**Background**

Small workshops and teaching laboratories still load testers, fixtures and trays by hand. A specialist maker wants to offer them a five-axis benchtop robot arm, sold, installed and repaired by dealers. It picks up smooth, flat parts, turns them and sets them down, and comes ready to work with its stand and gripping tool. About 300 will be built a year. It is a middle-priced product: cost matters, but not at the expense of accurate placing.

**Goals**

- Carry 1 kg at the gripping end of the tool in every position, fully stretched included.
- Bring the tool flange at least 500 mm from the vertical axis.
- With the tool pointing straight down, pick from the bench top out to 400 mm from that axis.
- Turn at least 300° about the vertical axis and 300° about the tool's axis.
- Move the three main axes at 100°/s and the two wrist axes at 180°/s, also together.
- Return to a taught point within 0.15 mm.
- If power fails while a part is held still, let it sink no more than 5 mm, and then hold it.
- After a power cut, let the user restore the reference position without measuring tools.
- Let a dealer exchange any motor with hand tools, without lifting the arm out of its shoulder.

**Constraints**

- Cover no more than 300 × 150 mm of bench surface. Trays 70 mm high must fit under anything that overhangs.
- Weigh no more than 35 kg with stand and tool, so that two people can place it.
- Run from the existing control cabinet: 25 V DC for five motors (three circuits of 8.5 A peak, two of 5 A), 24 V and 5 V for auxiliaries.
- Take tools on an ISO 9409-1-31.5-4-M5 flange.
- Use the site's vacuum, 0.8 bar below atmosphere, through 4 mm tube.
- Work indoors in the dry, behind the user's fence.

---

## What one kilogram costs at full stretch

Two equal links of 254 mm and a wrist of 50.8 mm put the flange 254 + 254 + 50.8 = 559 mm out. The tool's cups end 186 mm from the pitch axis. With everything level, 1 kg alone gives:

- pitch: 9.81 × 0.186 = 1.8 N m
- elbow: 9.81 × 0.440 = 4.3 N m
- shoulder: 9.81 × 0.694 = 6.8 N m

With the arm's own weight I estimate 2.1, 7.6 and 17 N m, to be confirmed by weighing.

The shoulder axis lies 374 mm above the bench. With the tool upright on the bench, the pitch axis is 374 − 186 = 188 mm lower. With the upper arm level, the reach is 254 + √(254² − 188²) = 425 mm.

## Where the motors ride, and what follows

| Question | Chosen | Alternative | Why it loses |
|---|---|---|---|
| Elbow and wrist motors | at the shoulder | at the elbow | 3.55 kg of motors, gear, brakes and encoders at 254 mm add 8.9 N m; the shoulder then needs 26 N m against 16 rated |
| Drive along the links | roller chain | cranks and rods | the roll drive turns 530° in the upper arm; a single crank can't pass its dead centres |
| Main reductions | strain wave, 72:1 | spur gears | 0.04 mm of play on a 44 mm radius becomes 0.63 mm at 694 mm |
| Reference position | fork on the stand | five switches | more parts, and more cores in a harness that must bend |
| Base | sand casting | milled from solid | starts as a 6.7 kg block |

The chains run 1:1, so the forearm keeps its angle to the bench when only the shoulder moves, and the controller allows for this. In return, they hand 7.6 N m straight to the turret, and the shoulder's gear holds only 17 − 7.6 = 9.4 N m.

## Torque, joint by joint

The main motors give 0.28 N m, and 0.28 × 72 × 0.8 = 16 N m at the joint. The wrist motors give 0.18 N m through 16:1 in pitch and 8:1 in roll.

| Axis | Needs, N m | Rated / peak, N m | Brake, N m |
|---|---|---|---|
| Waist | 2.8 for the payload, plus the arm's inertia | 16 / 40 | none |
| Shoulder | 9.4 | 16 / 40 | 43 |
| Elbow | 7.6 | 15 / 38 | 43 |
| Pitch | 2.1 | 2.4 / 4.7 | 4.8 |
| Roll | 0.2 | 1.2 / 2.3 | 2.4 |

The waist figure brings 1 kg at 694 mm to 100°/s in 0.3 s. When shoulder and elbow both turn at 100°/s the same way, the elbow motor runs at 200 × 72 / 6 = 2,400 rpm, exactly its rated speed.

The elbow chain is ANSI 35 on 17 teeth. At the brake's torque it pulls 43 / 0.0259 = 1.66 kN, against 2.16 kN allowed. Its 15 mm shafts keep a 12 mm core beside the keyseat: 16 × 43,000 / (π × 12³) = 127 MPa in shear. The chain's pull bends them as well, on bearings up to 83 mm apart: 1,660 × 83 / 4 = 34,400 N mm, or 203 MPa on the same core. Together that makes about 300 MPa when the brake slips, close to the yield point of untreated C45; the real section is stronger than this core, but for a proper margin both shafts are quenched and tempered, which raises the yield point to at least 430 MPa. Each 6802 elbow bearing then takes 1,660 / 2 = 830 N. Makers' static ratings for this size start at about 0.8 kN, so the order must ask for at least 1 kN, which the parts list doesn't name yet.

Each shoulder cheek has a 35 mm ball bearing, so the gears there carry torque and not the arm's weight. Two angular contact bearings of 75 mm bore, preloaded back to back, carry the turret.

## Links that hide their chains

Each link is a pair of 6.35 mm plates joined by spacer blocks. The upper plates stand 79.2 mm apart. The forearm is 76.2 mm wide and folds between them with 1.5 mm on each side. Pockets leave a 2.85 mm web. Thin screwed sheets close the edges and come off to reach the chains.

Steel pins and urethane end the travel of shoulder, elbow, pitch and roll 1° past their ranges. They act on load-bearing pieces, not on covers.

## One harness through 350° of waist

The waist motor and gear fill the centre, so the lines go round them. Power, signals and air share an 11 mm sleeve that rolls in a U of 33.5 mm radius, in a lane 15.6 mm wide at the floor. The U travels half as far as the turret. Above the turret's floor the electric lines divide at a junction board. Air climbs the far side of the arm and the tool's lead the near side, each over a smooth drum at shoulder and elbow.

## Holding, and finding home again

Gravity can move four axes, so those have spring-applied brakes. A suppressor across each coil makes them close quickly, in an estimated 15 ms. The waist has none and can coast: how far is to be measured from full speed, and if it could strike a fixture, the cabinet must short its motor at a stop.

The motors' encoders give an index every turn, which is 5° at the main joints, 22.5° in pitch and 45° in roll. The user steers the forearm's nose onto the fork, with the wrist's 25 mm neck in its 26 mm throat and the tool bar across. Each motor then turns to its next index.

## A stand that leaves the bench free

The fork's post needs a 19 mm plate some 500 mm long. Laid on the bench, that plate would break the 300 × 150 mm limit. A welded riser on a 260 × 134 mm foot lifts it by 81 mm, so trays slide underneath.

## Making 300 a year

| Pieces | Material | Process and what it asks |
|---|---|---|
| Base, turret | aluminium A356 | sand cast; 1° draft, rounded roots, bearing seats bored afterwards |
| Link plates, wrist housing | aluminium 6061-T6 | milled; seats that must line up cut in one set-up |
| Hubs, shafts, elbow stop pins | steel C45 | turned; the link shafts quenched and tempered, the drive shaft's tail induction hardened for the needles that run on it, then their bearing seats ground |
| Wrist gears and sprockets | steel C45 | turned; spur teeth hobbed and hardened, sprocket teeth milled |
| Link covers, board carrier | aluminium 5052-H32 | laser cut flat; only the top cover is rolled |
| Motor cans | aluminium 5052-H32 | spun; round and tapered |
| Shoulder shells, rear cover | ABS | vacuum formed; rounded edges |
| Line guides | acetal | injection moulded; draft and even walls |
| Riser | mild steel S235 | laser cut, sawn and welded |

Motors, encoders, brakes, strain wave sets, bearings, chains, bevel gears, connectors and the sprung suction stems are bought. A 17 mm cup pulls at most 227 mm² × 0.08 MPa = 18 N, so two would have a margin over 10 N in a straight lift. Held sideways, at a friction of 0.5, they would carry only 18 N, less than twice the part's weight. The cups are therefore 25 mm wide, good for 2 × 491 × 0.08 × 0.5 = 39 N; the extra height of a taller make would come off the pitch's reserve.

## Building it, and opening it again

1. Fit bearings, harness and stop in the base; add the turret, and bolt the base to the plate.
2. Fit the waist gear and motor while the turret is open above.
3. Build the wrist, the forearm round it and the upper arm round that, with their chains.
4. Lower the arm between the cheeks and push in a hub from each side.
5. Add the shoulder and elbow drives, then the wrist motors on their bracket. Shims set the spur gears' play, and dowels keep it.
6. Thread the leads, tension the chains, and fit covers and tool.

For service, the shells come off first, then the cans, and each side motor draws out with its brake. The arm must be propped beforehand, as its brake leaves with the motor: with its nose on the homing fork and its neck in the throat, neither shoulder nor elbow can sink. Where a dead motor stops it short of the fork, blocks or straps must hold both links. The wrist motors come out on their bracket. The waist motor leaves to the front, under the arm, once the rubber buffer there is off with its bracket: it rises with its adapter, moves forward from the junction board as soon as the adapter is above the turret's floor, and is clear of that floor after 48 mm.

## Verdict against the brief

| Target | Verdict |
|---|---|
| 1 kg everywhere | met in steady torque on estimated weights, but pitch has only 0.3 N m to spare, so the part's centre may lie at most about 30 mm beyond the cups, and close to the tool's axis: 20 mm beside it, the roll's 0.2 N m comes back doubled through the bevels, and 2.1 + 0.4 = 2.5 N m misses the 2.4 rated, so such parts need a stronger pitch motor; the cups' grip is to be tested |
| Flange at 500 mm | met, 559 mm |
| Bench pick at 400 mm | met, 425 mm, except over the stand's plate and behind its post; whether the buyer can spare that sector is still to be asked |
| 300° at waist and tool | met, 350° and 360°; the tool's loose hoses are to be tested over the full turn |
| 100 and 180°/s together | motor speeds just suffice, with nothing to spare at the elbow; to be tested under load, and if it falls short, that motor needs a faster winding |
| 0.15 mm | missed from any direction: the wrist gears leave 186 × (0.04/44 + 0.04/24/4) = 0.25 mm; the controller therefore approaches every taught point from one side, which is to be tested; failing that, a split, sprung pitch wheel leaves 186 × 0.04/24/4 = 0.08 mm, to which chains and main gears add a share still to be measured |
| 5 mm sink | missed if the site's pump stops too: a non-return valve and vessel must then keep the vacuum up, and their size has to be worked out from the leakage, still to be measured; the vacuum valve, outside the arm, is of a kind that stays open without power; the arm's own sink, about ½ × 9.81 × 0.015² = 0.001 m in free fall until the brakes close, is to be tested |
| Home without measuring tools | to be tested with users |
| Any motor exchanged in place | met: the waist motor stands under the arm and needs 13 + 35 = 48 mm of lift to clear the turret's floor; it has 49 mm below the elbow chain, where a turret 20 mm lower would leave 29; the other four meet it too |
| Bench surface, trays | met, 260 × 134 mm and 81 mm clear |
| 35 kg | budget 27.6 kg; to be weighed |
| Cabinet supply | met for the motors, peaks of 8.5 and 5 A; brakes and switches draw 20 / 24 + 0.2 = 1.0 A at 24 V, the encoders 0.2 A at 5 V, and the cabinet's maker must confirm both |
| Tool flange | met for threads, dowel hole, recess and rim; the rim is the standard's 40 mm across, as a wider one would keep out tools that centre on it |
| Vacuum and 4 mm tube | met: at 0.8 bar the two cups pull 2 × 491 × 0.08 = 79 N straight, against 10 N, and all unions take 4 mm tube |
| Middle price | not costed; quotes for the bought parts and hours for the made ones, at 300 a year, must settle it before release |
| Indoors, dry, fenced | met in the dry, where bare steel needs only oil; the fence has to make up for the open gaps named below |

These weak spots remain:

- A finger can reach the chains at the open elbow and through the arm's slot at the shoulder, so the fence is essential, and hands must stay clear during teaching and homing. Full guarding is missed: covers must close both gaps, a pleated one at the elbow; their room in the moving arm, folded elbow included, is still to be worked out. The model below has neither these covers nor the vacuum's non-return valve and vessel, and all of them must be in it before release.
- Peaks of 40 N m, and the brakes' 43, exceed the strain wave gears' 34 N m rating for steady running. Such gears usually bear more for short peaks, but the supplier must confirm both cases.
- The elbow shaft and its forearm plate are reamed together and must be replaced as a pair.

design.py (build123d, millimetres) builds the pieces and their assembly, and ends with product, the parts list, where each made piece names the folder of its shop programs. Its other words: bodies: what moves as one, the first standing still; joins: how the copies of a body hold; joints: a tree, each at 0 in the pose drawn; stops: copies that meet at the end of a range; couples: gears, screws, belts and cables; springs: their two ends; cables: drawn only; order: each copy with the way it comes from, and how far; show: about six seconds of the product at work; stands: false if it is held, hung or bolted down; mounted: what a wall, door or bench holds; bends: pressed aside as the other moves; yearly: how many are made in a year; spec: the ratings, loads, sizes and flows of such a product; drives: what moves each axis; tools: tool points with their payload; tolerances: datums, sizes and fits that matter, by piece. Part 1 of 5:

FILE: design.py
"""Five-axis benchtop arm with all motors at or below the shoulder, on its plate with homing fork and suction tool."""
import functools
import math

from build123d import *


# ---------------------------------------------------------------- axes and pose
SHOULDER_Z, LINK, FLANGE_Z = 274, 254, 50.8  # the shoulder is high enough for the waist motor to leave under the arm
PLATE_ANGLE, BASE_ANGLE = 13.5, -40
WAIST, SHOULDER, ELBOW, PITCH, ROLL = -140, 63, -71.5, -71.5, 52
RANGES = {"waist": (-175, 175), "shoulder": (0, 110), "elbow": (-130, 0), "pitch": (-110, 110), "roll": (-180, 180)}

# ---------------------------------------------------------------- screws and fits
THREAD = {2.5: 0.45, 3: 0.5, 4: 0.7, 5: 0.8, 6: 1, 8: 1.25, 10: 1.5}
CLEAR = {2.5: 2.9, 3: 3.4, 4: 4.5, 5: 5.5, 6: 6.6, 8: 9, 10: 11}
CAP_HEAD = {2.5: 4.5, 3: 5.5, 4: 7, 5: 8.5, 8: 13, 10: 16}
KEY = {2.5: 2, 3: 2.5, 4: 3, 5: 4, 8: 6, 10: 8}
SUNK_HEAD = 2.24  # times the thread's diameter
SLIP, RING_SLIP, LEAD = 0.03, 0.01, 0.4  # play of a spigot and of a bearing ring, lead-in chamfer
PRESS = {4: 0.012, 5: 0.015, 6: 0.015, 8: 0.025, 12: 0.008, 16: 0.01, 24: 0.012, 44: 0.01, 55: 0.02}  # interference of a pin, a hub or a bearing ring, by its diameter
CAP_PRESS, TAIL_PRESS, M6_OVER = 0.04, 0.015, 0.01  # the drawn cup's bore is N6; an m6 pin is itself this much over its size
SHEET = 0.91
PLATE_BREAK, SHEET_BREAK = 0.3, 0.2  # the rims of the links' plates and covers are broken by so much; those that the mill breaks are drawn square

# ---------------------------------------------------------------- riser, plate, homing post
FOOT_T, FOOT_X, FOOT_W, FOOT_CORNER = 9.53, (-60, 200), 134, 10
FOOT_BOLTS = [(x, y) for x in (-30, 172) for y in (-53, 53)]
RISER_W, RISER_H, RISER_WALL, RISER_X = 76.2, 63.5, 3.175, (-38, 150)
TOP_T, TOP_X, TOP_W = 7.94, (-46, 156), 100
TOP_LUG = (10, 62, 128)  # place, length and width of the lugs that take the plate's screws
PLATE_SCREWS, PLATE_SINK = [(x, y) for x in (-8, 28) for y in (-52, 52)], 2  # sunk under the base
PLATE_T, PLATE_RIM, PLATE_END, PLATE_END_W, PLATE_R = 19.05, 82, 387, 107, 6
PLATE_SPARE, PLATE_KEY_WAY = (128, -54), 7.5
PLATE_EDGES = (1, 0.5)  # the rim's chamfers, above and below
MOUNT_Z = FOOT_T + RISER_H + TOP_T + PLATE_T
POST_X, POST_W, POST_WALL, POST_TOP = 257.5, 50.8, 4.763, 185
POST_FOOT, POST_FOOT_T, POST_BOLTS = 101.6, 9.53, 83
FORK_ANGLE, FORK_T, FORK_W, FORK_BACK, FORK_TIP = 35, 6.35, 90, -42, 84
FORK_THROAT, FORK_THROAT_W, FORK_MOUTH_W, FORK_GROOVE = 37, 26, 56, (6, 2.5)
FORK_HOLES, FORK_HOLE_D = [(10, y) for y in (-30, 30)], 4
POST_PLATE, POST_PLATE_T, POST_PLATE_Z, POST_PLATE_SCREWS = (47, 66), 3.04, 51.5, (35, 53)

# ---------------------------------------------------------------- base and waist
DRAFT, CAST_FILLET, CORE_FILLET = 1, 3, 2.2
BASE_R, BASE_H, BASE_IN_R, BASE_FLOOR = 78, 102, 72, 22
WITNESS = (1.6, 4)  # width and height of the mark that the shells' seam meets with the waist at zero
HIGH_LUG, LOW_LUG, LUG_Y, LUG_R, BASE_BOLT = 86, 48, 40, 6, 64.5
BASE_BOLTS = [(x, y, HIGH_LUG if x < 0 else LOW_LUG) for x in (-BASE_BOLT, BASE_BOLT) for y in (-BASE_BOLT, BASE_BOLT)]
BOLT_SINK = 10
BASE_DOWELS = [(0, -69), (0, 69)]
BASE_DOWEL, BASE_DOWEL_DEPTH, DOWEL_SLOT = 6, 10, 8  # the first dowel locates the base; the second only clocks it, in a slot of this length that points at the first
BASE_BACK, BAY_X, BAY_W, BAY_TOP = -76, -69, 88, 79  # socket face and the bay behind it
SOCKETS, SOCKET_D, SOCKET_SCREWS = [(-25, 41), (25, 41)], 20, 21
AIR_INLET = (-32, 69)
WAIST_BEARING = (75, 95, 10)
WAIST_BEARING_Z = (22, 50)
# The pair stands back to back. The inner spacer is ground shorter than the outer one, so the locknut preloads it with about 1.2 kN
WAIST_PRELOAD, WAIST_SHIM, WAIST_NIP = 0.02, 0.5, 0.04  # the shim is peeled until the anchor nips the outer rings by this much
BOSS_R, BOSS_TOP, BOSS_LIP_D = 54, 63, 90
# A pin under the spindle's flange meets a dog at 175.5 degrees either way, inside the harness's lane. The dog's two posts stand in urethane springs; 2 J push it 3 mm aside with 1.4 kN
STOP_AT, STOP_R, STOP_PIN, STOP_PIN_L = 228, 51, 5, 12
DOG_Z, DOG_T, DOG_W, DOG_FINGER = 63.6, 4.76, 10, 3
STOP_POSTS, STOP_POST_D, STOP_SPRING, STOP_BOSS = (61, 20), 7, (6.5, 16, 32), (44, 60)  # place and pitch of the posts; width and top of their boss
# Power, signals and air share one sleeve, which rolls in a U in the lane between the bearing boss and the wall: 15.6 wide, 14 at the castings' worst. It is tied down at both ends.
# Its lower leg lies on the floor. Its upper leg runs between the turret's neck and the wall, and comes onto a glide deck when it is over 105 mm long
LOOP_D, LOOP_R, LOOP_U = 11, 63, 25  # the U's bearing with the waist at zero; it travels half as far as the waist
TIE_SADDLE, TIE_PITCH, BASE_TIE_AT, TURRET_TIE_AT = (16, 8, 5.5), 8, 136, -58
DECK_R, DECK_ARC, DECK_Z, DECK_T, LEDGES, LEDGE_R, LEDGE_W = (57, 69), (124, 260), 77, 3, (130, 180, 254), 63.5, 12
ANCHOR_D, ANCHOR_T, ANCHOR_PCD = 124, 8, 110
ANCHOR_SINK = 0.5  # the anchor's underside lies behind the base's foot, so that the foot alone stands on the plate
SPINDLE_FOOT, SPINDLE_FLANGE_D, SPINDLE_FLANGE, SPINDLE_PILOT_D, SPINDLE_TOP, SPINDLE_PCD = 12, 111, (70, 77), 90, 80, 99
SPINDLE_THREAD, LOCKNUT_D, LOCKNUT_T = 1.5, 86, 8

# ---------------------------------------------------------------- strain wave drive, size 20; z = 0 is the adapter's seat
RATIO = 72
SPLINE_D, SPLINE_T, SPLINE_Z, SPLINE_PCD, SPLINE_SCREWS = 70, 7.5, -3.5, 62, 12
CUP_D, CUP_Z, CUP_BOSS_D, CUP_BOSS_T, CUP_PCD, CUP_PILOT, CUP_ROOM = 50.8, -29.5, 34, 3, 26, 16, 56
CLAMP_T, CLOCK_D, CLOCK_ANGLE = 3, 3, 30  # a dowel between two of the cup's screws lines up the holes
ADAPTER_D, ADAPTER_T, ADAPTER_RIM, ADAPTER_RECESS, ADAPTER_PCD = 89.6, 17, 15, 8, 81
O_RING, O_RING_GROOVE = (72, 1.5), (2, 1.2)
NOTCH_W, NOTCH_R = 12, 39
SEAL = (8, 18, 5)
MOTOR_D, MOTOR_L, MOTOR_PILOT, MOTOR_PCD, MOTOR_SHAFT, TAIL_D = 63, 80, 25, 45, (8, 30), 6
BRAKE_SIZES = {"arm": (54, 24, 44), "wrist": (47, 18, 38)}  # outside, length, screw circle
BRAKE_SINK = 5
ENCODER_D, ENCODER_L, ENCODER_PCD, ENCODER_FOOT = 42, 17, 33, 8
GENERATOR_SCREW_Z, FLAT, FLAT_L = -9, 0.5, 15  # every motor shaft has a flat

# ---------------------------------------------------------------- turret, under its shells
FLOOR_R, FLOOR_Z, FLOOR_FLAT, FLOOR_SCREW = 71, (104, 115), 66, (12, 109.5)
FLOOR_NOTCH, FLOOR_NOTCH_D, FLOOR_MOUTH = (63.5, 31), 14, 12  # the harness is laid in sideways, then gripped by a split grommet
TURRET_FILLET, TIE_PAD = 5, (10, 105.5)  # width and height of the flat for the loop's tie
CHEEK_Y, CHEEK_X, CHEEK_R, CHEEK_FACE = (48, 61), 36, 44, 94.5
CHEEK_BEARING, CHEEK_BEARING_Y, CHEEK_LIP_D = (35, 55, 10), 51, 50
RIB_T, RIB_Y, SHELL_SCREWS = 8, 73.35, (136, 168)
EAR_X, EAR_Y, EAR_SCREW, EAR_H = 86, 54.5, 15, 44
EAR_SHIM, EAR_DOWEL = (10, 1), (4, 7, 12.5)  # width and thickness of the shims that set the spur gears' centres; size, height and depth of the bracket's dowel holes
CHEEK_NOTCH = 13
BOARD, BOARD_Z, BOARD_HOLES, STANDOFF_D, STANDOFF_L = (66, 78, 1.6), 181, (58, 70), 4.2, 6
CARRIER_T, CARRIER_ARM, CARRIER_WAIST, CARRIER_EAR = 1.9, 10, 40, (35.5, 224, 14)  # place and width of the ears that hold the arm's two lines
PLUGS = {  # on the board, which faces the rear: across toward the far side, up, and the mated height
    "arm power": (0, -30, 17), "shoulder motor": (-15, -18, 17), "waist motor": (0, -18, 17), "elbow motor": (15, -18, 17),
    "wrist power": (0, -5, 17), "roll motor": (-14, 7, 17), "pitch motor": (14, 7, 17),
    "shoulder brake": (-27, -18, 10), "elbow brake": (27, -18, 10), "roll brake": (-27, 7, 10), "pitch brake": (27, 7, 10),
    "signal": (0, 19, 9), "shoulder encoder": (-22, 19, 8), "elbow encoder": (22, 19, 8), "roll encoder": (-17, 26.5, 8), "waist encoder": (0, 26.5, 8), "pitch encoder": (17, 26.5, 8),
    "gripper": (-9, 34, 6),
}

# ---------------------------------------------------------------- shoulder covers; origin on the shoulder axis
WALL = 2.5
COLUMN_R, COLUMN_FOOT = 76, -170
BARREL_R, COLLAR_R, COLLAR_Y, COLLAR_EDGE, BLEND = 61, 54, 106, 6, 12
NAPE = [(15, -13, 88, 65), (150, -24, 83, 59)]  # x, height of the middle, half width, half height
NAPE_END, SLOT_Y, SLOT_X, SLOT_SILL = 136, 48, 86, -54
REAR = [(126, -22.5, 80, 56.5), (240, -24, 67, 52.5)]
REAR_EDGE, REAR_SCREWS = 12, (155, 190)
CAN_T, CAN_IN, CAN_ROOT, CAN_BAND, CAN_END, CAN_END_R, CAN_EDGE, CAN_SCREW = 1.21, 90, 95, 17, 239, 38.4, 10, 100
CAN_ANGLES = (90, 210, 330)
BUFFER_D, BUFFER_WALL, BUFFER_L, BUFFER_AT, BUFFER_SCREW = 21, 2.5, 76, (-60, -44), 16
BUFFER_T, BUFFER_W = 3.04, 42  # its bracket

# ---------------------------------------------------------------- links: x along, y toward the back, z along the joint axes
SIDE_T, POCKET = 6.35, 3.5
UPPER_R, UPPER_IN = (50.8, 38.1), 39.6
FORE_R, FORE_IN = (35, 28.5), 31.75
UPPER_SPACERS, FORE_SPACERS, SPACER_T = [(57.5, 12.7), (191.5, 9.5)], [(57.5, 9.5), (216, 9.5)], 9.525  # place, half pitch of the screws
SPACER_RIM, SPACER_RELIEF = 4.2, 3
# The air tube runs up the far side of the arm and the sockets' lead up the near side. At shoulder and elbow each winds on a drum, behind a disc that parts it from wheel and chain
GUIDE_FLOOR, GUIDE_WALL, GUIDE_BOSS_D, GUIDE_GAP = 1.2, 1.4, 9.6, 0.5
GUIDE_FILLET, GUIDE_BLEND, GUIDE_SEAT_FILLET = 0.7, 1, 0.4  # at the root of drum and bosses, between them, and round each screw's head
SHOULDER_GUIDE, SHOULDER_GUIDE_SCREWS = (30.3, 46.5, 24), (27.5, 55, 125)  # height and radius of the disc, radius of the drum; radius and angles
ELBOW_GUIDE, ELBOW_GUIDE_SCREWS, GUIDE_TONGUE = (24, 33, 19), (22.5, 30.7), 24
GRIP_D, GRIP_L, GRIP_INSET, SPACER_WAY, SPACER_WAY_Z = 8, 10, 5.8, 10, 28.5  # split grommets grip each line before and after the shoulder and after the elbow; in the upper spacer it slides
UPPER_POCKET, FORE_POCKET = (72, 162, 60), (70, 160, 40)
BACK_COVER, BACK_SCREWS = (40, 253), (48, 141, 248)
FRONT_COVER, FRONT_SCREWS = (93, 163, 228), (100, 163, 222)
TOP_COVER, TOP_SCREWS, TOP_SLOT, NOSE_WRAP, NOSE_SCREW = 2, (7.5, 127, 238), (227, 26.6), 130, 88
BOTTOM_COVER, BOTTOM_SCREWS, BOTTOM_RELIEF = (72, 227), (81, 149, 221), (4, 6.5)  # its corners make room for the elbow's stop sleeves
GUARD_T, GUARD_W, GUARD_LAP, GUARD_TAIL = 0.75, 75.6, 12.5, 62
SLIDE_X, SLIDE_T, SLIDE_DROP, SLIDE_GROOVE = (146, 238), 2, 4.4, 1.5  # the guard's tail runs between this floor and the back cover
GRIPPER_SOCKET, GRIPPER_D, GRIPPER_PITCH = 197, 12, 21
TOOL_SOCKET = 174  # on the far side, where the tool's lines leave the arm
ELBOW_HOLE, ELBOW_CENTRE = 6, (2.5, 4)  # the shaft's end shows in it, with its centre hole

# ---------------------------------------------------------------- end stops: steel pins in urethane sleeves, between the load-bearing pieces
OVERRUN, PAD_STRETCH = 1, 0.2  # degrees past each end of a range; a sleeve's bore is this much under its pin
SHOULDER_STOP, SHOULDER_PAD = (49, 288), (6, 16, 7)  # radius and angle on each cheek; pin, outside and length of the sleeve
# The elbow has two stops on each plate of the upper arm. Straightened, a bare pin runs into a urethane plug at the end of its way in the forearm; folded, the forearm's edge meets a sleeved one.
# Each yields about 3 mm, so that the 1.3 J of a run-in at full speed stay under 40 N m. At the peak torque a pin's seat bears 120 MPa, and each elbow bearing under 600 N.
ELBOW_STOP, STOP_PLUG_D, FOLD_REACH = (25, 135), 13, 67  # radius and angle of the bare pin; how far along the forearm the sleeve meets it
ELBOW_PAD, ELBOW_STOP_SEAT, ELBOW_STOP_L, PLUG_GIVE = (10, 24, 7), (16, 5.2), 7.5, 10  # the way runs on so many degrees past the range
WRIST_STOP_R, WRIST_PAD, FINGER_D, FINGER_Z = 23, (4, 7, 4.5), 4, 15.2  # on both faces of the wrist housing; the bare pins that meet them

# ---------------------------------------------------------------- shafts, chains and gears
SHAFT_D, RING_D, SHIM_T = 15, 18, 1  # the drive shaft and the elbow shaft are quenched and tempered
LINK_BEARING, SLEEVE_BEARING, ROLL_BEARING, CAP_BEARING, SMALL_BEARING = (15, 24, 5), (35, 44, 5), (10, 19, 5), (8, 16, 5), (8, 12, 3.5)
TAIL_BEARING, TAIL_Z, CIRCLIP = (12, 16, 10), 32, (14.3, 1.1)  # the needles run on the shaft itself; groove of a DIN 471 ring
ARM_PILOT, HUB_RING = 19, (42, 2)  # the collar of each hub, and the room between it and the cheek's bearing
# A wave spring in the near plate holds the forearm against its shim on the far bearing. It takes up +0.7 / -0.4 of the stack with 50 to 95 N; the waist's peak torque pushes sideways with 30.
ELBOW_BEARING_Z, SPRING_RECESS = 39.1, (21, 1.5)
ELBOW_FLANGE_D, ELBOW_FLANGE_Z, ELBOW_PCD, ELBOW_DOWEL = 35, 24, 26, 5
KEY_W, KEY_L, KEY_SEAT, KEYWAY = 5, 12, 4.5, 9.8
TAPER_D, TAPER_ANGLE, BUSH_FACE, BUSH_FLANGE_T, BUSH_PCD, BUSH_SLIT = 24, 4, 6.3, 3.3, 31, 2  # the split bushes of the elbow's sprockets
HEAVY = dict(pitch=9.525, roller=5.08, inner=4.78, plate=1.25, height=9, tooth=4.3, teeth=17, rod=110, rod_d=4)  # ANSI 35: 2.16 kN allowed, and the brake holds 1.66 kN
FINE = dict(pitch=4.7625, roller=2.48, inner=2.38, plate=0.6, height=4.4, tooth=2, teeth=28, rod=26, rod_d=2)  # ANSI 15
UPPER_ROW, FORE_ROW, CLUSTER_D = 12.5, 20.5, 32
IDLER_Z, WHEEL_Z, WHEEL_FACE = (7, 23), (7, 29), 5
SLEEVE_Z, SLEEVE_LIP_D, SLEEVE_PCD, WASHER_T = 31, 41.5, 50, 0.8
MODULE, WHEEL_TEETH, PINION_TEETH, BACKLASH = 1, 88, 22, 0.02
BEVEL_MODULE, MOTOR_BEVELS, WRIST_BEVELS = 0.8, (15, 60), (20, 40)
COUNTER_DROP = 23
COUNTER_X = math.sqrt((MODULE * (WHEEL_TEETH + PINION_TEETH) / 2) ** 2 - COUNTER_DROP ** 2)
PIN_D, PIN_RING_D, BEVEL_BORE = 8, 9.4, 16
DIMPLE_D, DIMPLE_HOLE = 3.2, 1.5  # takes the cone point of a bevel gear's set screw
MOTOR_WHEEL_SCREW = 11.5  # from the gear's apex
PINION_Z, PINION_FACE, PINION_SEAT = (9, 29.5), 6, 21.5
LUG_IN, LUG_T, LUG_END, LUG_W, LUG_SCREW, LUG_SLOT = 32.5, 6.35, 9, 30, 11, (14, 10)
COUNTER_PIN_L, GEAR_GUARD, GEAR_GUARD_SCREW = 75, (76, 46.5, 1.9), 12
BRACKET_T, BRACKET, BRACKET_TONGUE = 7.94, (122, 54), (16, 52)
WRIST_MOTOR_Y, WRIST_MOTOR_D, WRIST_MOTOR_L, WRIST_MOTOR_PILOT, WRIST_MOTOR_PCD, WRIST_MOTOR_SHAFT = 26.5, 52, 103, 20, 38, (5, 25)
STAY_T, STAY_END, STAY_H = 7.94, 198, 14

# ---------------------------------------------------------------- wrist: x along the tool
HOUSING_R, HOUSING_W, NECK = 28.5, 25, 41
BEVEL_RECESS, PINION_ROOM = (36, -4), (8, 21.5, 19.5, 9.5)
ROLL_BEARING_X, ROLL_LIP_D, ROLL_NOSE_D = (23.5, 36), 16, 6
# Both spacers are ground to suit: the outer one until the outer ring stands proud of the neck by the nip, so that the retainer clamps it and then seats on the neck;
# the inner one shorter by the pair's measured play (0.06 as drawn) and 0.01, which preloads it with about 50 N
ROLL_NIP, ROLL_PRELOAD = 0.02, 0.07
ROLL_KEY, ROLL_KEY_SEAT, ROLL_KEY_Z = (2, 8), 1.8, 18
RETAINER_T, RETAINER_SCREW = 1.9, 9.2
FLANGE_D, FLANGE_BACK, FLANGE_PCD, FLANGE_RECESS = 40, 43.6, 31.5, (20, 3)  # rim, holes and recess as ISO 9409-1-31.5-4-M5
CAP_D, CAP_FLANGE, CAP_HOLES = 25.4, (29, 1.5), 19
AXLE_L, PITCH_PCD = 70, 22
# The roll sprocket's inner 688 lies under the bevels' mesh and bears 345 N at the roll's peak torque, against 590 N static
ROLL_SPROCKET_Z, ROLL_HUB_D, ROLL_WHEEL_Z = (5, 24), 20, (7, 18.5)

# ---------------------------------------------------------------- tool: z from the pitch axis
TOOL_DISC_D, TOOL_DISC_T, BAR, BAR_PAD, BAR_PIN = 50, 7, (112, 15, 6.35), (12, 3), 8.5
STEM_X, HOLDER_D, HOLDER_L, HOLDER_PORT, PORT_FACE = 19, 18, 54, 20, (10, 1.6)  # the port is spot faced for the fitting's gasket
COLLAR, COLLAR_T, COLLAR_Z = (24, 17, 7), 9.525, (67, 101)  # outside, reach and radius of the ear
GUIDE_D, GUIDE_T, GUIDE_THREAD, ROD_D, SPRING_L, STROKE = 16, 8, (12, 1, 9), 7, 25, 10
SPRING_D, SPRING_WIRE, SPRING_TURNS = 14, 1, 8
CUP_LIP_D = 25

UP = (Align.CENTER, Align.CENTER, Align.MIN)
DOWN = (Align.CENTER, Align.CENTER, Align.MAX)
FLIP = Rot(180, 0, 0)
SIDES = (FLIP, Location())  # near, far


# ================================================================ shared features
def polar(r, angle):
    return r * math.cos(math.radians(angle)), r * math.sin(math.radians(angle))


def circle_of(pcd, count, start=0, z=0):
    return [Pos(*polar(pcd / 2, start + 360 * k / count), z) for k in range(count)]


def tight_bore(d):
    return d - PRESS[d]


def corners(x, y, z=0):
    return [Pos(i * x / 2, j * y / 2, z) for i in (-1, 1) for j in (-1, 1)]


def radial(r, z, angle=0):
    """On a cylinder about z, looking outward."""
    return Rot(0, 0, angle) * Pos(r, 0, z) * Rot(0, 90, 0)


def chamfered(points):
    """The corners of a half section; a third number breaks that corner by so much."""
    out = []
    for before, corner, after in zip(points[-1:] + points[:-1], points, points[1:] + points[:1]):
        if len(corner) == 2:
            out.append(corner)
            continue
        for other in (before, after):
            f = corner[2] / math.dist(corner[:2], other[:2])
            out.append((corner[0] + f * (other[0] - corner[0]), corner[1] + f * (other[1] - corner[1])))
    return out


def half_section(points):
    with BuildSketch(Plane.XZ) as sketch:
        with BuildLine():
            Polyline(*chamfered(points), close=True)
        make_face()
    return sketch.sketch


def turned(points):
    with BuildPart() as part:
        revolve(half_section(points), Axis.Z)
    return part.part


def tube_profile(bore, outside, length, edge=0.2):
    return [(bore / 2, 0, edge), (outside / 2, 0, edge), (outside / 2, length, edge), (bore / 2, length, edge)]


def cut_at(places, tool):
    """Sinks the tool at each place of the part being built."""
    add([place * tool for place in places], mode=Mode.SUBTRACT)


@functools.cache
def plain(d, depth):
    return Solid.make_cylinder(d / 2, depth, Plane.XY.offset(-depth))


@functools.cache
def drilled(d, depth):
    return turned([(0, 0), (d / 2, 0), (d / 2, -depth), (0, -depth - 0.3 * d)])


@functools.cache
def tapped(d, depth):
    """A blind thread, with its core hole three pitches deeper."""
    core, floor = round(d - THREAD[d], 2), -depth - 3 * THREAD[d]
    return turned([(0, 0), (d / 2, 0), (d / 2, -depth), (core / 2, -depth), (core / 2, floor), (0, floor - 0.3 * core)])


@functools.cache
def countersunk(d, depth, below=0):
    head = SUNK_HEAD * d + 2 * below
    return turned([(0, 0), (head / 2, 0), (CLEAR[d] / 2, (CLEAR[d] - head) / 2), (CLEAR[d] / 2, -depth), (0, -depth)])


@functools.cache
def counterbored(d, sink, depth):
    head = CAP_HEAD[d] + 1
    return turned([(0, 0), (head / 2, 0), (head / 2, -sink), (CLEAR[d] / 2, -sink), (CLEAR[d] / 2, -depth), (0, -depth)])


@functools.cache
def dimple():
    return turned([(0, 0), (DIMPLE_D / 2, 0), (DIMPLE_HOLE / 2, (DIMPLE_HOLE - DIMPLE_D) / 2), (DIMPLE_HOLE / 2, -3), (0, -3 - 0.3 * DIMPLE_HOLE)])


@functools.cache
def seat(d, depth):
    """A bore with its lead-in."""
    return turned([(0, 0), (d / 2 + LEAD, 0), (d / 2, -LEAD), (d / 2, -depth), (0, -depth)])


@functools.cache
def mouthed(d, depth):
    """A through hole with both mouths chamfered."""
    return turned([(0, 0), (d / 2 + LEAD, 0), (d / 2, -LEAD), (d / 2, LEAD - depth), (d / 2 + LEAD, -depth), (0, -depth)])


def clock_place(z=0):
    return Pos(*polar(CUP_PCD / 2, CLOCK_ANGLE), z)


def pitch_radius(chain):
    return chain["pitch"] / 2 / math.sin(math.pi / chain["teeth"])


def tip_radius(chain):
    return round(pitch_radius(chain) + 0.4 * chain["roller"], 1)


def sprocket_outline(chain):
    """A roller seat lies on +x; each flank is struck from the next roller."""
    step, r, tip = 360 / chain["teeth"], pitch_radius(chain), tip_radius(chain)
    bed = chain["roller"] / 2 + 0.04
    flank = chain["pitch"] - bed
    here, there = Vector(r, 0), Vector(polar(r, step))
    rise = step - math.degrees(math.acos((tip ** 2 + r ** 2 - flank ** 2) / (2 * tip * r)))
    start, top = here + (there - here).normalized() * bed, Vector(polar(tip, rise))
    bulge = there + ((start + top) / 2 - there).normalized() * flank
    other = lambda p: Vector(p.X, -p.Y)
    arcs = [(other(top), other(bulge), other(start)), (other(start), Vector(r - bed, 0), start), (start, bulge, top), (top, Vector(polar(tip, step / 2)), Vector(polar(tip, step - rise)))]
    return Face(Wire([Edge.make_three_point_arc(*(p.rotate(Axis.Z, k * step) for p in arc)) for k in range(chain["teeth"]) for arc in arcs]))


def cut_teeth(outline, z, width):
    """Leaves the outline of the blank between z and z + width."""
    with BuildSketch(Plane.XY.offset(z)) as gaps:
        Circle(outline.bounding_box().max.X + 2)
        add(outline, mode=Mode.SUBTRACT)
    extrude(gaps.sketch, width, dir=(0, 0, 1), mode=Mode.SUBTRACT)


def half_tooth(module, teeth, r):
    """Half the angle of a 20 degree involute tooth at radius r, in degrees."""
    pressure = math.radians(20)
    roll = math.acos(min(module * teeth / 2 * math.cos(pressure) / r, 1))
    return math.degrees((math.pi / 2 - BACKLASH / module) / teeth + math.tan(pressure) - pressure - math.tan(roll) + roll)


def gear_outline(teeth):
    """A tooth lies on +x."""
    tip, root, step = MODULE * (teeth / 2 + 1), MODULE * (teeth / 2 - 1.25), 360 / teeth
    base = max(root, MODULE * teeth / 2 * math.cos(math.radians(20)))
    edges = []
    for k in range(teeth):
        at = lambda r, side, turn=k * step: polar(r, turn + side * half_tooth(MODULE, teeth, r))
        for side in (-1, 1):
            edges.append(Edge.make_three_point_arc(at(base, side), at((base + tip) / 2, side), at(tip, side)))
            if base > root:
                edges.append(Edge.make_line(at(root, side), at(base, side)))
        edges.append(Edge.make_three_point_arc(at(tip, -1), at(tip, 0), at(tip, 1)))
        edges.append(Edge.make_three_point_arc(at(root, 1), polar(root, (k + 0.5) * step), at(root, -1, (k + 1) * step)))
    return Face(Wire(edges))


def link_outline(root, tip):
    lean = math.degrees(math.asin((root - tip) / LINK))
    a, b = Vector(polar(root, 90 - lean)), Vector(LINK, 0) + Vector(polar(tip, 90 - lean))
    with BuildSketch() as sketch:
        with BuildLine():
            Line(a, b)
            ThreePointArc(b, (LINK + tip, 0), (b.X, -b.Y))
            Line((b.X, -b.Y), (a.X, -a.Y))
            ThreePointArc((a.X, -a.Y), (-root, 0), a)
        make_face()
    return sketch.sketch


def link_lean(radii):
    return math.degrees(math.asin((radii[0] - radii[1]) / LINK))


def link_edge(radii):
    """On the back edge of a link: x along it, z outward."""
    return Rot(0, 0, -link_lean(radii)) * Pos(0, radii[0]) * Rot(-90, 0, 0)


UPPER_EDGE, FORE_EDGE = link_edge(UPPER_R), link_edge(FORE_R)
NOSE_START = LINK * math.cos(math.radians(link_lean(FORE_R)))
NOSE = Pos(LINK, 0) * Rot(0, 0, -link_lean(FORE_R) - NOSE_SCREW) * Pos(0, FORE_R[1]) * Rot(-90, 0, 0)
UPPER_OUT, FORE_OUT = UPPER_IN + SIDE_T, FORE_IN + SIDE_T
UPPER_MID, FORE_MID = UPPER_IN + SIDE_T / 2, FORE_IN + SIDE_T / 2


# ================================================================ riser, plate and homing post
def make_riser_foot():
    with BuildPart() as part:
        with BuildSketch() as plan:
            with Locations((sum(FOOT_X) / 2, 0)):
                Rectangle(FOOT_X[1] - FOOT_X[0], FOOT_W)
            chamfer(plan.vertices(), FOOT_CORNER)
            with Locations(*FOOT_BOLTS):
                Circle(CLEAR[8] / 2, mode=Mode.SUBTRACT)
        extrude(amount=FOOT_T)
    return part.part


def make_riser_tube():
    with BuildPart() as part:
        with BuildSketch(Plane.YZ.offset(RISER_X[0])):
            RectangleRounded(RISER_W, RISER_H, 2 * RISER_WALL)
            RectangleRounded(RISER_W - 2 * RISER_WALL, RISER_H - 2 * RISER_WALL, RISER_WALL, mode=Mode.SUBTRACT)
        extrude(amount=RISER_X[1] - RISER_X[0])
    return part.part


def make_riser_top():
    with BuildPart() as part:
        with BuildSketch() as plan:
            with Locations((sum(TOP_X) / 2, 0)):
                Rectangle(TOP_X[1] - TOP_X[0], TOP_W)
            with Locations((TOP_LUG[0], 0)):
                Rectangle(*TOP_LUG[1:])
            fillet(plan.vertices(), 5)
        extrude(amount=TOP_T)
        cut_at([Pos(x, y, TOP_T) for x, y in PLATE_SCREWS], plain(8, TOP_T))
    return part.part


BASE_ON_PLATE = Rot(0, 0, BASE_ANGLE - PLATE_ANGLE)


def make_mounting_plate():
    on_base = lambda x, y: tuple(Vector(x, y).rotate(Axis.Z, BASE_ANGLE - PLATE_ANGLE))[:2]
    with BuildPart() as part:
        with BuildSketch() as plan:
            Polygon(on_base(-PLATE_RIM, -PLATE_RIM), on_base(PLATE_RIM, -PLATE_RIM), (PLATE_END, -PLATE_END_W / 2), (PLATE_END, PLATE_END_W / 2), on_base(-PLATE_RIM, PLATE_RIM), align=None)
            fillet(plan.vertices(), PLATE_R)
        extrude(amount=-PLATE_T)
        chamfer(part.edges().group_by(Axis.Z)[-1], PLATE_EDGES[0])
        chamfer(part.edges().group_by(Axis.Z)[0], PLATE_EDGES[1])
        cut_at([BASE_ON_PLATE * Pos(x, y) for x, y, _ in BASE_BOLTS], mouthed(10, PLATE_T))
        cut_at([BASE_ON_PLATE * Pos(x, y) for x, y in BASE_DOWELS], drilled(BASE_DOWEL, 12))
        cut_at([Pos(POST_X, 0) * p for p in corners(POST_BOLTS, POST_BOLTS)] + [Pos(*PLATE_SPARE)], mouthed(8, PLATE_T))
        cut_at([Pos(x, y) for x, y in FOOT_BOLTS if x > 0], mouthed(PLATE_KEY_WAY, PLATE_T))  # a key reaches the bench bolts through these
        cut_at([Pos(x, y) for x, y in PLATE_SCREWS], countersunk(8, PLATE_T, PLATE_SINK))
    return part.part


def make_homing_foot():
    with BuildPart() as part:
        with BuildSketch():
            RectangleRounded(POST_FOOT, POST_FOOT, 2)
        extrude(amount=POST_FOOT_T)
        cut_at(corners(POST_BOLTS, POST_BOLTS, POST_FOOT_T), plain(CLEAR[8], POST_FOOT_T))
        cut_at([Pos(0, 0, POST_FOOT_T)], plain(CLEAR[10], POST_FOOT_T))  # vents the post for welding
    return part.part


POST_SIDE = Pos(0, -POST_W / 2, POST_PLATE_Z) * Rot(90, 0, 0)
FORK_SEAT = Pos(0, 0, POST_TOP) * Rot(0, -FORK_ANGLE, 0)


def make_homing_post():
    with BuildPart() as part:
        with BuildSketch(Plane.XY.offset(POST_FOOT_T)):
            Rectangle(POST_W, POST_W)
            Rectangle(POST_W - 2 * POST_WALL, POST_W - 2 * POST_WALL, mode=Mode.SUBTRACT)
        extrude(amount=POST_TOP + POST_W)
        split(bisect_by=Plane(FORK_SEAT), keep=Keep.BOTTOM)
        cut_at([POST_SIDE * p for p in corners(*POST_PLATE_SCREWS)], plain(4, POST_WALL))
    return part.part


def make_post_plate():
    with BuildPart() as part:
        with BuildSketch():
            RectangleRounded(*POST_PLATE, 2)
        extrude(amount=POST_PLATE_T)
        cut_at(corners(*POST_PLATE_SCREWS, POST_PLATE_T), plain(CLEAR[4], POST_PLATE_T))
    return part.part


def fork_grooves():
    """They take the heads of the two screws in the forearm's nose."""
    with BuildSketch(Plane.XY.offset(FORK_T)) as sketch:
        with Locations(*[((FORK_THROAT + FORK_TIP) / 2, s * FORE_MID) for s in (-1, 1)]):
            SlotOverall(FORK_TIP - FORK_THROAT - 4, FORK_GROOVE[0])
    return sketch.sketch


def make_homing_fork():
    """The arm's home (waist 53.5, shoulder 50.2, elbow -113.1, pitch 7.8, tool bar across): the forearm's nose rests on it, with the wrist's neck in its throat.
    From there each motor turns to its encoder's next index."""
    half = [(FORK_BACK, FORK_W / 2), (FORK_TIP, FORK_W / 2), (FORK_TIP, FORK_MOUTH_W / 2), (FORK_THROAT, FORK_THROAT_W / 2)]
    with BuildPart() as part:
        with BuildSketch() as plan:
            Polygon(*[(x, -y) for x, y in half], *half[::-1], align=None)
            fillet(plan.vertices().filter_by_position(Axis.X, FORK_THROAT - 1, FORK_THROAT + 1), 4)
        extrude(amount=FORK_T)
        extrude(fork_grooves(), -FORK_GROOVE[1], mode=Mode.SUBTRACT)
        cut_at([Pos(x, y, FORK_T) for x, y in FORK_HOLES], plain(FORK_HOLE_D, FORK_T))
    return part.part


# ================================================================ base and waist
def drafted(size, z):
    return size - z * math.tan(math.radians(DRAFT))


def base_plan(z, high, low):
    """The drum with its high (rear) and low (front) corner lugs, at height z."""
    r = drafted(BASE_R, z)
    with BuildSketch(Plane.XY.offset(z)) as plan:
        with Locations(Rot(0, 0, 180)):
            Circle(r)
        if high:
            Rectangle(r, 2 * r, align=(Align.MAX, Align.CENTER))
        if low:
            with Locations(*[(r / 2, s * (r + LUG_Y) / 2) for s in (-1, 1)]):
                Rectangle(r, r - LUG_Y)
        if high:
            fillet([v for v in plan.vertices() if min(abs(v.X), abs(v.Y)) > r - 1], drafted(LUG_R, z))
        if low:
            fillet([v for v in plan.vertices() if v.X > 1 and abs(abs(v.Y) - LUG_Y) < 1], 3.5)
    return plan.sketch


def lug_fillets(z, high):
    """Blend the tops of two lugs into the drum."""
    r, run_out = drafted(BASE_R, z), 5
    with BuildPart() as part:
        with BuildSketch(Plane.XZ.rotated((0, 0, run_out + 90 * high))) as section:
            Polygon((r - 5, z - 1), (r + 5, z - 1), (r + 5, z), (r, z), (drafted(BASE_R, z + 5), z + 5), (r - 5, z + 5), align=None)
            fillet(section.vertices().sort_by_distance((r, z, 0))[0], CAST_FILLET)
        revolve(axis=Axis.Z, revolution_arc=90 - 2 * run_out)
        extrude(base_plan(z - 1, high, not high), 6, taper=DRAFT, mode=Mode.INTERSECT)
        mirror(about=Plane.XZ)
    return part.solids()


def base_outside(stock=0):
    with BuildPart() as part:
        extrude(base_plan(-stock, True, True), LOW_LUG + stock, taper=DRAFT)
        extrude(base_plan(LOW_LUG, True, False), HIGH_LUG - LOW_LUG, taper=DRAFT)
        extrude(base_plan(HIGH_LUG, False, False), BASE_H + stock - HIGH_LUG, taper=DRAFT)
        add(lug_fillets(HIGH_LUG, True) + lug_fillets(LOW_LUG, False))
    return part.part


STOP_FRAME = Rot(0, 0, STOP_AT)
POST_PLACES = [Pos(STOP_POSTS[0], s * STOP_POSTS[1] / 2) for s in (-1, 1)]
SPRING_SEATS = [STOP_FRAME * p * Pos(0, 0, STOP_BOSS[1]) for p in POST_PLACES]
LEDGE_PLACES = [Rot(0, 0, angle) * Pos(LEDGE_R, 0) for angle in LEDGES]
TIE_SCREW = Pos(-TIE_PITCH / 2, 0)
BASE_TIE, TURRET_TIE = (Rot(0, 0, angle) * Pos(LOOP_R, 0, z) * Rot(0, 0, -90) * side for angle, z, side in ((BASE_TIE_AT, BASE_FLOOR, Location()), (TURRET_TIE_AT, TIE_PAD[1], FLIP)))


def base_room(stock=0):
    """The cored room round the bearing boss, where the harness loops, with the stop's boss, the deck's ledges and the sockets' bay."""
    low_r, top = drafted(BASE_IN_R, BASE_H - BASE_FLOOR), BOSS_TOP + stock
    block = STOP_FRAME * Pos(BASE_IN_R, 0) * Box(BASE_IN_R, *STOP_BOSS, align=UP, mode=Mode.PRIVATE)
    ledge = Box(2 * LEDGE_W, LEDGE_W, LEDGE_W, align=DOWN, mode=Mode.PRIVATE)
    stop_boss, ledge = block.fillet(CAST_FILLET, block.edges().group_by(Axis.Z)[-1]), ledge.fillet(CORE_FILLET, ledge.edges())
    with BuildPart() as part:
        with BuildSketch(Plane.XZ) as section:
            Polygon((0, top), (BOSS_R, top), (BOSS_R + 1, BASE_FLOOR), (low_r, BASE_FLOOR), (BASE_IN_R, BASE_H), (0, BASE_H), align=None)
            fillet(section.vertices().group_by(Axis.Y)[0], CAST_FILLET)
        revolve(axis=Axis.Z)
        add([stop_boss, *(p * Pos(LEDGE_W / 2, 0, DECK_Z) * ledge for p in LEDGE_PLACES)], mode=Mode.SUBTRACT)
        fillet(part.edges(Select.NEW), CORE_FILLET)
        with BuildSketch(Plane.YZ.offset(BAY_X)):
            with Locations((0, (BASE_FLOOR + 5 + BAY_TOP) / 2)):
                RectangleRounded(BAY_W, BAY_TOP - BASE_FLOOR - 5, 6)
        bay = extrude(amount=BASE_R / 4, mode=Mode.PRIVATE)
        add(bay.fillet(2, bay.edges().group_by(Axis.X)[0]) - Solid.make_cylinder(low_r - 0.5, BASE_H) - stop_boss)
    return part.part


BASE_REAR = Location(Plane((BASE_BACK, 0, 0), x_dir=(0, -1, 0), z_dir=(-1, 0, 0)))
SOCKET_PLACES = [BASE_REAR * Pos(-y, z) for y, z in SOCKETS]
AIR_PLACE = BASE_REAR * Pos(-AIR_INLET[0], AIR_INLET[1])
SOCKET_WALL = BAY_X - BASE_BACK
WITNESS_R = drafted(BASE_R, BASE_H) + 0.2


def dowel_slot():
    with BuildSketch() as sketch:
        with Locations(BASE_DOWELS[1]):
            SlotOverall(DOWEL_SLOT, BASE_DOWEL, rotation=90)
    return sketch.sketch


def make_base():
    bearing_d, bearing_top = WAIST_BEARING[1], WAIST_BEARING_Z[1] + WAIST_BEARING[2]
    with BuildPart() as part:
        add(base_outside())
        add(base_room(), mode=Mode.SUBTRACT)
        split(bisect_by=Plane.YZ.offset(BASE_BACK), keep=Keep.TOP)
        cut_at([FLIP], plain(ANCHOR_D + 1, ANCHOR_T))
        cut_at([Pos(0, 0, ANCHOR_T) * FLIP], seat(bearing_d, bearing_top - ANCHOR_T))
        cut_at([FLIP], plain(BOSS_LIP_D, BOSS_TOP))
        cut_at([p * FLIP for p in circle_of(ANCHOR_PCD, 6, 30, ANCHOR_T)], tapped(5, 9.7))
        for x, y, z in BASE_BOLTS:
            cut_at([Pos(x, y, z)], counterbored(10, BOLT_SINK, z))
        cut_at([Pos(*BASE_DOWELS[0]) * FLIP], drilled(BASE_DOWEL, BASE_DOWEL_DEPTH))
        extrude(dowel_slot(), BASE_DOWEL_DEPTH, mode=Mode.SUBTRACT)
        cut_at(SPRING_SEATS, seat(*STOP_SPRING[1:]))
        cut_at([p * FLIP for p in SPRING_SEATS], plain(STOP_SPRING[1] + 2, BOSS_TOP - STOP_BOSS[1]))
        cut_at([p * Pos(0, 0, DECK_Z) for p in LEDGE_PLACES] + [BASE_TIE * TIE_SCREW], tapped(3, 7.5))
        cut_at([Pos(WITNESS_R, 0, BASE_H)], plain(*WITNESS))
        cut_at(SOCKET_PLACES, plain(SOCKET_D + 0.5, SOCKET_WALL + 1))
        cut_at([s * p for s in SOCKET_PLACES for p in corners(SOCKET_SCREWS, SOCKET_SCREWS)], plain(3, SOCKET_WALL + 1))
        cut_at([AIR_PLACE], plain(10, SOCKET_WALL + 1))
    return part.part


STOP_FOOT = STOP_BOSS[1] - STOP_SPRING[2]
STOP_POST = [(0, STOP_FOOT), (STOP_POST_D / 2, STOP_FOOT, 1), (STOP_POST_D / 2, DOG_Z, 0.2), (STOP_PIN / 2, DOG_Z), (STOP_PIN / 2, DOG_Z + DOG_T, 0.3), (0, DOG_Z + DOG_T)]


def make_stop_post():
    with BuildPart() as part:
        revolve(half_section(STOP_POST), Axis.Z)
    return part.part


def make_stop_dog():
    """Its finger points at the waist's axis, which is the origin."""
    with BuildPart() as part:
        with BuildSketch() as plan:
            with Locations((STOP_POSTS[0], 0)):
                SlotCenterToCenter(STOP_POSTS[1], DOG_W, rotation=90)
            with Locations((STOP_R - STOP_PIN / 2, 0)):
                Rectangle(STOP_POSTS[0] - STOP_R, DOG_FINGER, align=(Align.MIN, Align.CENTER))
            fillet([v for v in plan.vertices() if abs(v.Y) < DOG_FINGER and v.X > STOP_R], 2)
        extrude(amount=DOG_T)
        cut_at([p * FLIP for p in POST_PLACES], plain(tight_bore(STOP_PIN), DOG_T))
    return part.part


def make_glide_deck():
    """Roofs the stop and the sockets' bay, and carries the upper leg of the waist's loop."""
    with BuildPart() as part:
        with BuildSketch(Plane.XZ.rotated((0, 0, DECK_ARC[0]))):
            with Locations((DECK_R[0], 0)):
                Rectangle(DECK_R[1] - DECK_R[0], DECK_T, align=Align.MIN)
        revolve(axis=Axis.Z, revolution_arc=DECK_ARC[1] - DECK_ARC[0])
        fillet(part.edges().filter_by(Axis.Z), 4)
        cut_at([p * Pos(0, 0, DECK_T) for p in LEDGE_PLACES], countersunk(3, DECK_T))
    return part.part


CUP_SEAT = SPINDLE_TOP + CUP_Z
RING_SEAT = WAIST_BEARING_Z[0] - WAIST_SHIM + WAIST_NIP
PILOT_L = CUP_BOSS_T + CLAMP_T - 0.5
ANCHOR = [(0, ANCHOR_SINK), (ANCHOR_D / 2, ANCHOR_SINK, LEAD), (ANCHOR_D / 2, ANCHOR_T, LEAD), ((WAIST_BEARING[1] - SLIP) / 2, ANCHOR_T), ((WAIST_BEARING[1] - SLIP) / 2, RING_SEAT, LEAD),
          (45, RING_SEAT), (45, ANCHOR_T), (CUP_BOSS_D / 2, ANCHOR_T), (CUP_BOSS_D / 2, CUP_SEAT, LEAD),
          ((CUP_PILOT - SLIP) / 2, CUP_SEAT), ((CUP_PILOT - SLIP) / 2, CUP_SEAT + PILOT_L, LEAD), (0, CUP_SEAT + PILOT_L)]
ANCHOR_PLACES = [p * FLIP for p in circle_of(ANCHOR_PCD, 6, 30, ANCHOR_SINK)]


def make_anchor():
    """Closes the base, clamps the waist bearings and holds the flexspline still."""
    with BuildPart() as part:
        revolve(half_section(ANCHOR), Axis.Z)
        cut_at(ANCHOR_PLACES, countersunk(5, ANCHOR_T - ANCHOR_SINK))
        cut_at(circle_of(CUP_PCD, 6, 0, CUP_SEAT), tapped(4, 11.5))
        cut_at([clock_place(CUP_SEAT)], drilled(CLOCK_D, 7.5))
    return part.part


SPINDLE_NECK = WAIST_BEARING_Z[1] + WAIST_BEARING[2]

SPINDLE = [(33, SPINDLE_FOOT, LEAD), (WAIST_BEARING[0] / 2, SPINDLE_FOOT, 1), (WAIST_BEARING[0] / 2, SPINDLE_NECK), (40, SPINDLE_NECK), (40, SPINDLE_FLANGE[0]),
           (SPINDLE_FLANGE_D / 2, SPINDLE_FLANGE[0], LEAD), (SPINDLE_FLANGE_D / 2, SPINDLE_FLANGE[1], LEAD), ((SPINDLE_PILOT_D - SLIP) / 2, SPINDLE_FLANGE[1]),
           ((SPINDLE_PILOT_D - SLIP) / 2, SPINDLE_TOP, LEAD), (SPLINE_D / 2, SPINDLE_TOP, LEAD), (SPLINE_D / 2, SPINDLE_TOP + SPLINE_Z),
           (CUP_ROOM / 2, SPINDLE_TOP + SPLINE_Z, LEAD), (CUP_ROOM / 2, 62), (33, 57)]
STOP_PLACE = STOP_FRAME * Pos(STOP_R, 0, SPINDLE_FLANGE[1])


def make_waist_spindle():
    with BuildPart() as part:
        revolve(half_section(SPINDLE), Axis.Z)
        cut_at([p * FLIP for p in circle_of(SPINDLE_PCD, 6, 30, SPINDLE_FLANGE[0])], countersunk(4, SPINDLE_FLANGE[1] - SPINDLE_FLANGE[0]))
        cut_at(circle_of(SPLINE_PCD, SPLINE_SCREWS, 0, SPINDLE_TOP + SPLINE_Z), tapped(3, 9.5))
        cut_at(circle_of(ADAPTER_PCD, 4, 45, SPINDLE_TOP), tapped(3, 6))
        cut_at([STOP_PLACE], plain(tight_bore(STOP_PIN), SPINDLE_FLANGE[1] - SPINDLE_FLANGE[0]))
    return part.part


LOCKNUT = [(WAIST_BEARING[0] / 2, 0, 0.8), (LOCKNUT_D / 2, 0, LEAD), (LOCKNUT_D / 2, LOCKNUT_T - 1, LEAD), (40, LOCKNUT_T - 1), (40, LOCKNUT_T), (WAIST_BEARING[0] / 2, LOCKNUT_T, 0.8)]


def make_waist_locknut():
    with BuildPart() as part:
        revolve(half_section(LOCKNUT), Axis.Z)
        cut_at([p * FLIP for p in circle_of(81, 4)], drilled(3.2, 4))  # for a pin spanner
    return part.part


# ================================================================ turret
TURRET_SIDES = [Location(Plane((0, 0, SHOULDER_Z), x_dir=(-1, 0, 0), z_dir=(0, 1, 0))) * side for side in SIDES]
FLOOR_FACE, CHEEK_BACK = (radial(r, 0, a) * Rot(0, 0, 90) for r, a in ((FLOOR_FLAT, 180), (CHEEK_X, 0)))  # front, rear: x across, y up
FLOOR_SCREWS = [Pos(s * FLOOR_SCREW[0], FLOOR_SCREW[1]) for s in (-1, 1)]
CARRIER_SCREWS = [Pos(0, BOARD_Z) * p for p in corners(2 * EAR_Y, BOARD_HOLES[1])]
CARRIER_WAYS = [Pos(s * CARRIER_EAR[0], CARRIER_EAR[1], CARRIER_T) for s in (-1, 1)]
EAR_Z, EAR_FACE = SHOULDER_Z - COUNTER_DROP, EAR_X - EAR_SHIM[1]
EAR_DOWELS = [Pos(EAR_FACE, s * EAR_Y, EAR_Z + EAR_DOWEL[1]) * Rot(0, 90, 0) for s in (-1, 1)]
SHOULDER_STOPS = [TURRET_SIDES[1] * Pos(*polar(*SHOULDER_STOP)) * side for side in SIDES]
NOTCH_PLACES = [Rot(0, 0, s * FLOOR_NOTCH[1]) * Pos(FLOOR_NOTCH[0], 0) for s in (-1, 1)]


def turret_cheek(stock=0):
    """One cheek with its gear boss, rib and rear ear, drafted from the parting at x = 0."""
    taper, far, foot = math.tan(math.radians(DRAFT)), EAR_FACE + stock, FLOOR_Z[0] + 2
    boss = TURRET_SIDES[1] * Pos(0, 0, CHEEK_Y[1] - 4) * Rot(0, 0, -90) * Solid.make_cylinder(CHEEK_R, CHEEK_FACE + stock - CHEEK_Y[1] + 4)
    with BuildPart() as part:
        with BuildSketch(Plane.XY.offset(foot)) as slab:
            half = [(far, CHEEK_Y[0] + far * taper), (far, CHEEK_Y[1] - far * taper), (RIB_T / 2, CHEEK_Y[1]), (RIB_T / 2, RIB_Y)]
            Polygon((0, CHEEK_Y[0]), *half, *[(-x, y) for x, y in half[::-1]], align=None)
            fillet([v for v in slab.vertices() if abs(v.X) < RIB_T and CHEEK_Y[0] + 1 < v.Y < RIB_Y - 1], TURRET_FILLET + 1)
        extrude(amount=SHOULDER_Z + 2 * CHEEK_R - foot)
        add(boss)
        fillet(part.edges(Select.NEW), TURRET_FILLET)
        with BuildSketch(Plane.XZ) as outline:
            with Locations((0, SHOULDER_Z)):
                Circle(CHEEK_R)
            Rectangle(2 * CHEEK_X, SHOULDER_Z, align=(Align.CENTER, Align.MIN))
            lean = lambda x: EAR_H / 2 + (EAR_X - x) * 2 * taper
            Polygon((0, EAR_Z - lean(0)), (far, EAR_Z - lean(far)), (far, EAR_Z + lean(far)), (0, EAR_Z + lean(0)), align=None)
            fillet([v for v in outline.vertices() if v.Y > 1 and v.X < far - 1], TURRET_FILLET)
        extrude(amount=-CHEEK_FACE - stock, mode=Mode.INTERSECT)
    return part.part


def turret_outside(stock=0):
    """The cheeks are blended into a floor that is then trimmed to its rim."""
    foot, neck, wide = SPINDLE_FLANGE[1] - stock, SPINDLE_FLANGE_D / 2, FLOOR_R + 15
    with BuildPart() as part:
        with BuildSketch(Plane.XZ) as section:
            Polygon((0, foot), (neck, foot), (neck, FLOOR_Z[0] - 1), (wide, FLOOR_Z[0] + 1), (wide, FLOOR_Z[1] - 1), (0, FLOOR_Z[1] + 5), align=None)
            fillet(section.vertices().sort_by_distance((neck, FLOOR_Z[0]))[0], CAST_FILLET)
        revolve(axis=Axis.Z)
        cheek = turret_cheek(stock)
        add([cheek, cheek.mirror(Plane.XZ)])
        fillet(part.edges(Select.NEW), TURRET_FILLET)
        with BuildSketch() as rim:
            Circle(wide + 1)
            Circle(FLOOR_R, mode=Mode.SUBTRACT)
            Rectangle(RIB_T, 2 * RIB_Y, mode=Mode.SUBTRACT)
        extrude(amount=FLOOR_Z[1] + 2 * TURRET_FILLET, mode=Mode.SUBTRACT)
    return part.part


def make_turret():
    spline_seat, mouth = CHEEK_FACE + SPLINE_Z, CHEEK_BEARING_Y + CHEEK_BEARING[2] + 1
    with BuildPart() as part:
        add(turret_outside())
        cut_at([Pos(0, 0, SPINDLE_FLANGE[1]) * FLIP], seat(SPINDLE_PILOT_D, FLOOR_Z[1] + 6 - SPINDLE_FLANGE[1]))
        cut_at([p * FLIP for p in circle_of(SPINDLE_PCD, 6, 30, SPINDLE_FLANGE[1])], tapped(4, 10.5))
        with BuildSketch(Plane.XY.offset(SPINDLE_FLANGE[1])):
            add(floor_notches())
            with Locations((-FLOOR_FLAT - 10, 0)):
                Rectangle(20, 2 * FLOOR_R)
        extrude(amount=FLOOR_Z[1] + 4 - SPINDLE_FLANGE[1], mode=Mode.SUBTRACT)
        extrude(tie_pad(), TIE_SADDLE[2], mode=Mode.SUBTRACT)
        cut_at([TURRET_TIE * TIE_SCREW], tapped(3, 7.5))
        cut_at([FLOOR_FACE * p for p in FLOOR_SCREWS] + [CHEEK_BACK * p for p in CARRIER_SCREWS], tapped(4, 9.5))
        for side in TURRET_SIDES:
            face = side * Pos(0, 0, CHEEK_FACE)
            cut_at([face], seat(SPLINE_D, -SPLINE_Z))
            cut_at([face], plain(CUP_ROOM, CHEEK_FACE - mouth))
            cut_at([side * Pos(0, 0, mouth)], seat(tight_bore(CHEEK_BEARING[1]), mouth - CHEEK_BEARING_Y))
            cut_at([face], plain(CHEEK_LIP_D, CHEEK_FACE - CHEEK_Y[0] + 1))
            cut_at([side * p for p in circle_of(SPLINE_PCD, SPLINE_SCREWS, 0, spline_seat)], tapped(3, 9.5))
            cut_at([face * p for p in circle_of(ADAPTER_PCD, 4, 45)], tapped(3, 6))
            add(face * extrude(cable_notch(), -CHEEK_NOTCH, mode=Mode.PRIVATE), mode=Mode.SUBTRACT)
        cut_at([radial(RIB_Y, z, a) for z in SHELL_SCREWS for a in (-90, 90)], tapped(3, 7))
        cut_at([Pos(EAR_FACE, y * EAR_Y, EAR_Z + z * EAR_SCREW) * Rot(0, 90, 0) for y in (-1, 1) for z in (-1, 1)], tapped(5, 12.5))
        cut_at(EAR_DOWELS, drilled(*EAR_DOWEL[::2]))
        cut_at([p * Pos(0, 0, CHEEK_Y[1]) for p in SHOULDER_STOPS], plain(tight_bore(SHOULDER_PAD[0]), CHEEK_Y[1] - CHEEK_Y[0]))
    return part.part


def floor_notches():
    with BuildSketch() as sketch:
        with Locations(*NOTCH_PLACES):
            Circle(FLOOR_NOTCH_D / 2)
            SlotCenterPoint((6, 0), (12, 0), FLOOR_MOUTH)
    return sketch.sketch


def tie_pad():
    with BuildSketch(Plane(TURRET_TIE)) as sketch:
        SlotCenterToCenter(TIE_SADDLE[0], TIE_PAD[0])
    return sketch.sketch


def cable_notch():
    with BuildSketch() as sketch:
        with Locations((-NOTCH_R - 10, 0)):
            RectangleRounded(20, NOTCH_W, 3.5)
    return sketch.sketch


# Its bore centres the motor on 3.4 mm of the circular spline's rim.
ADAPTER = [(6, ADAPTER_RECESS), (SPLINE_D / 2, ADAPTER_RECESS), (SPLINE_D / 2, 0, 0.3), (ADAPTER_D / 2, 0, LEAD), (ADAPTER_D / 2, ADAPTER_RIM, 0.8), (MOTOR_D / 2 + 2, ADAPTER_RIM), (MOTOR_D / 2 + 2, ADAPTER_T, LEAD),
           (MOTOR_PILOT / 2, ADAPTER_T, LEAD), (MOTOR_PILOT / 2, ADAPTER_T - 2.5), (SEAL[1] / 2, ADAPTER_T - 2.5, LEAD), (SEAL[1] / 2, ADAPTER_T - 2.5 - SEAL[2]), (6, ADAPTER_T - 2.5 - SEAL[2])]


def make_motor_adapter():
    with BuildPart() as part:
        revolve(half_section(ADAPTER), Axis.Z)
        with BuildSketch():
            Circle(O_RING[0] / 2 + O_RING_GROOVE[0])
            Circle(O_RING[0] / 2, mode=Mode.SUBTRACT)
        extrude(amount=O_RING_GROOVE[1], mode=Mode.SUBTRACT)
        cut_at([p * FLIP for p in circle_of(MOTOR_PCD, 4, 45, ADAPTER_RECESS)], countersunk(4, ADAPTER_T - ADAPTER_RECESS))
        cut_at(circle_of(ADAPTER_PCD, 4, 45, ADAPTER_T), plain(CLEAR[3], ADAPTER_T))
        extrude(cable_notch(), ADAPTER_T, mode=Mode.SUBTRACT)
        cut_at([radial(ADAPTER_D / 2, CAN_SCREW - CHEEK_FACE, a) for a in CAN_ANGLES], tapped(3, 5.6))
    return part.part
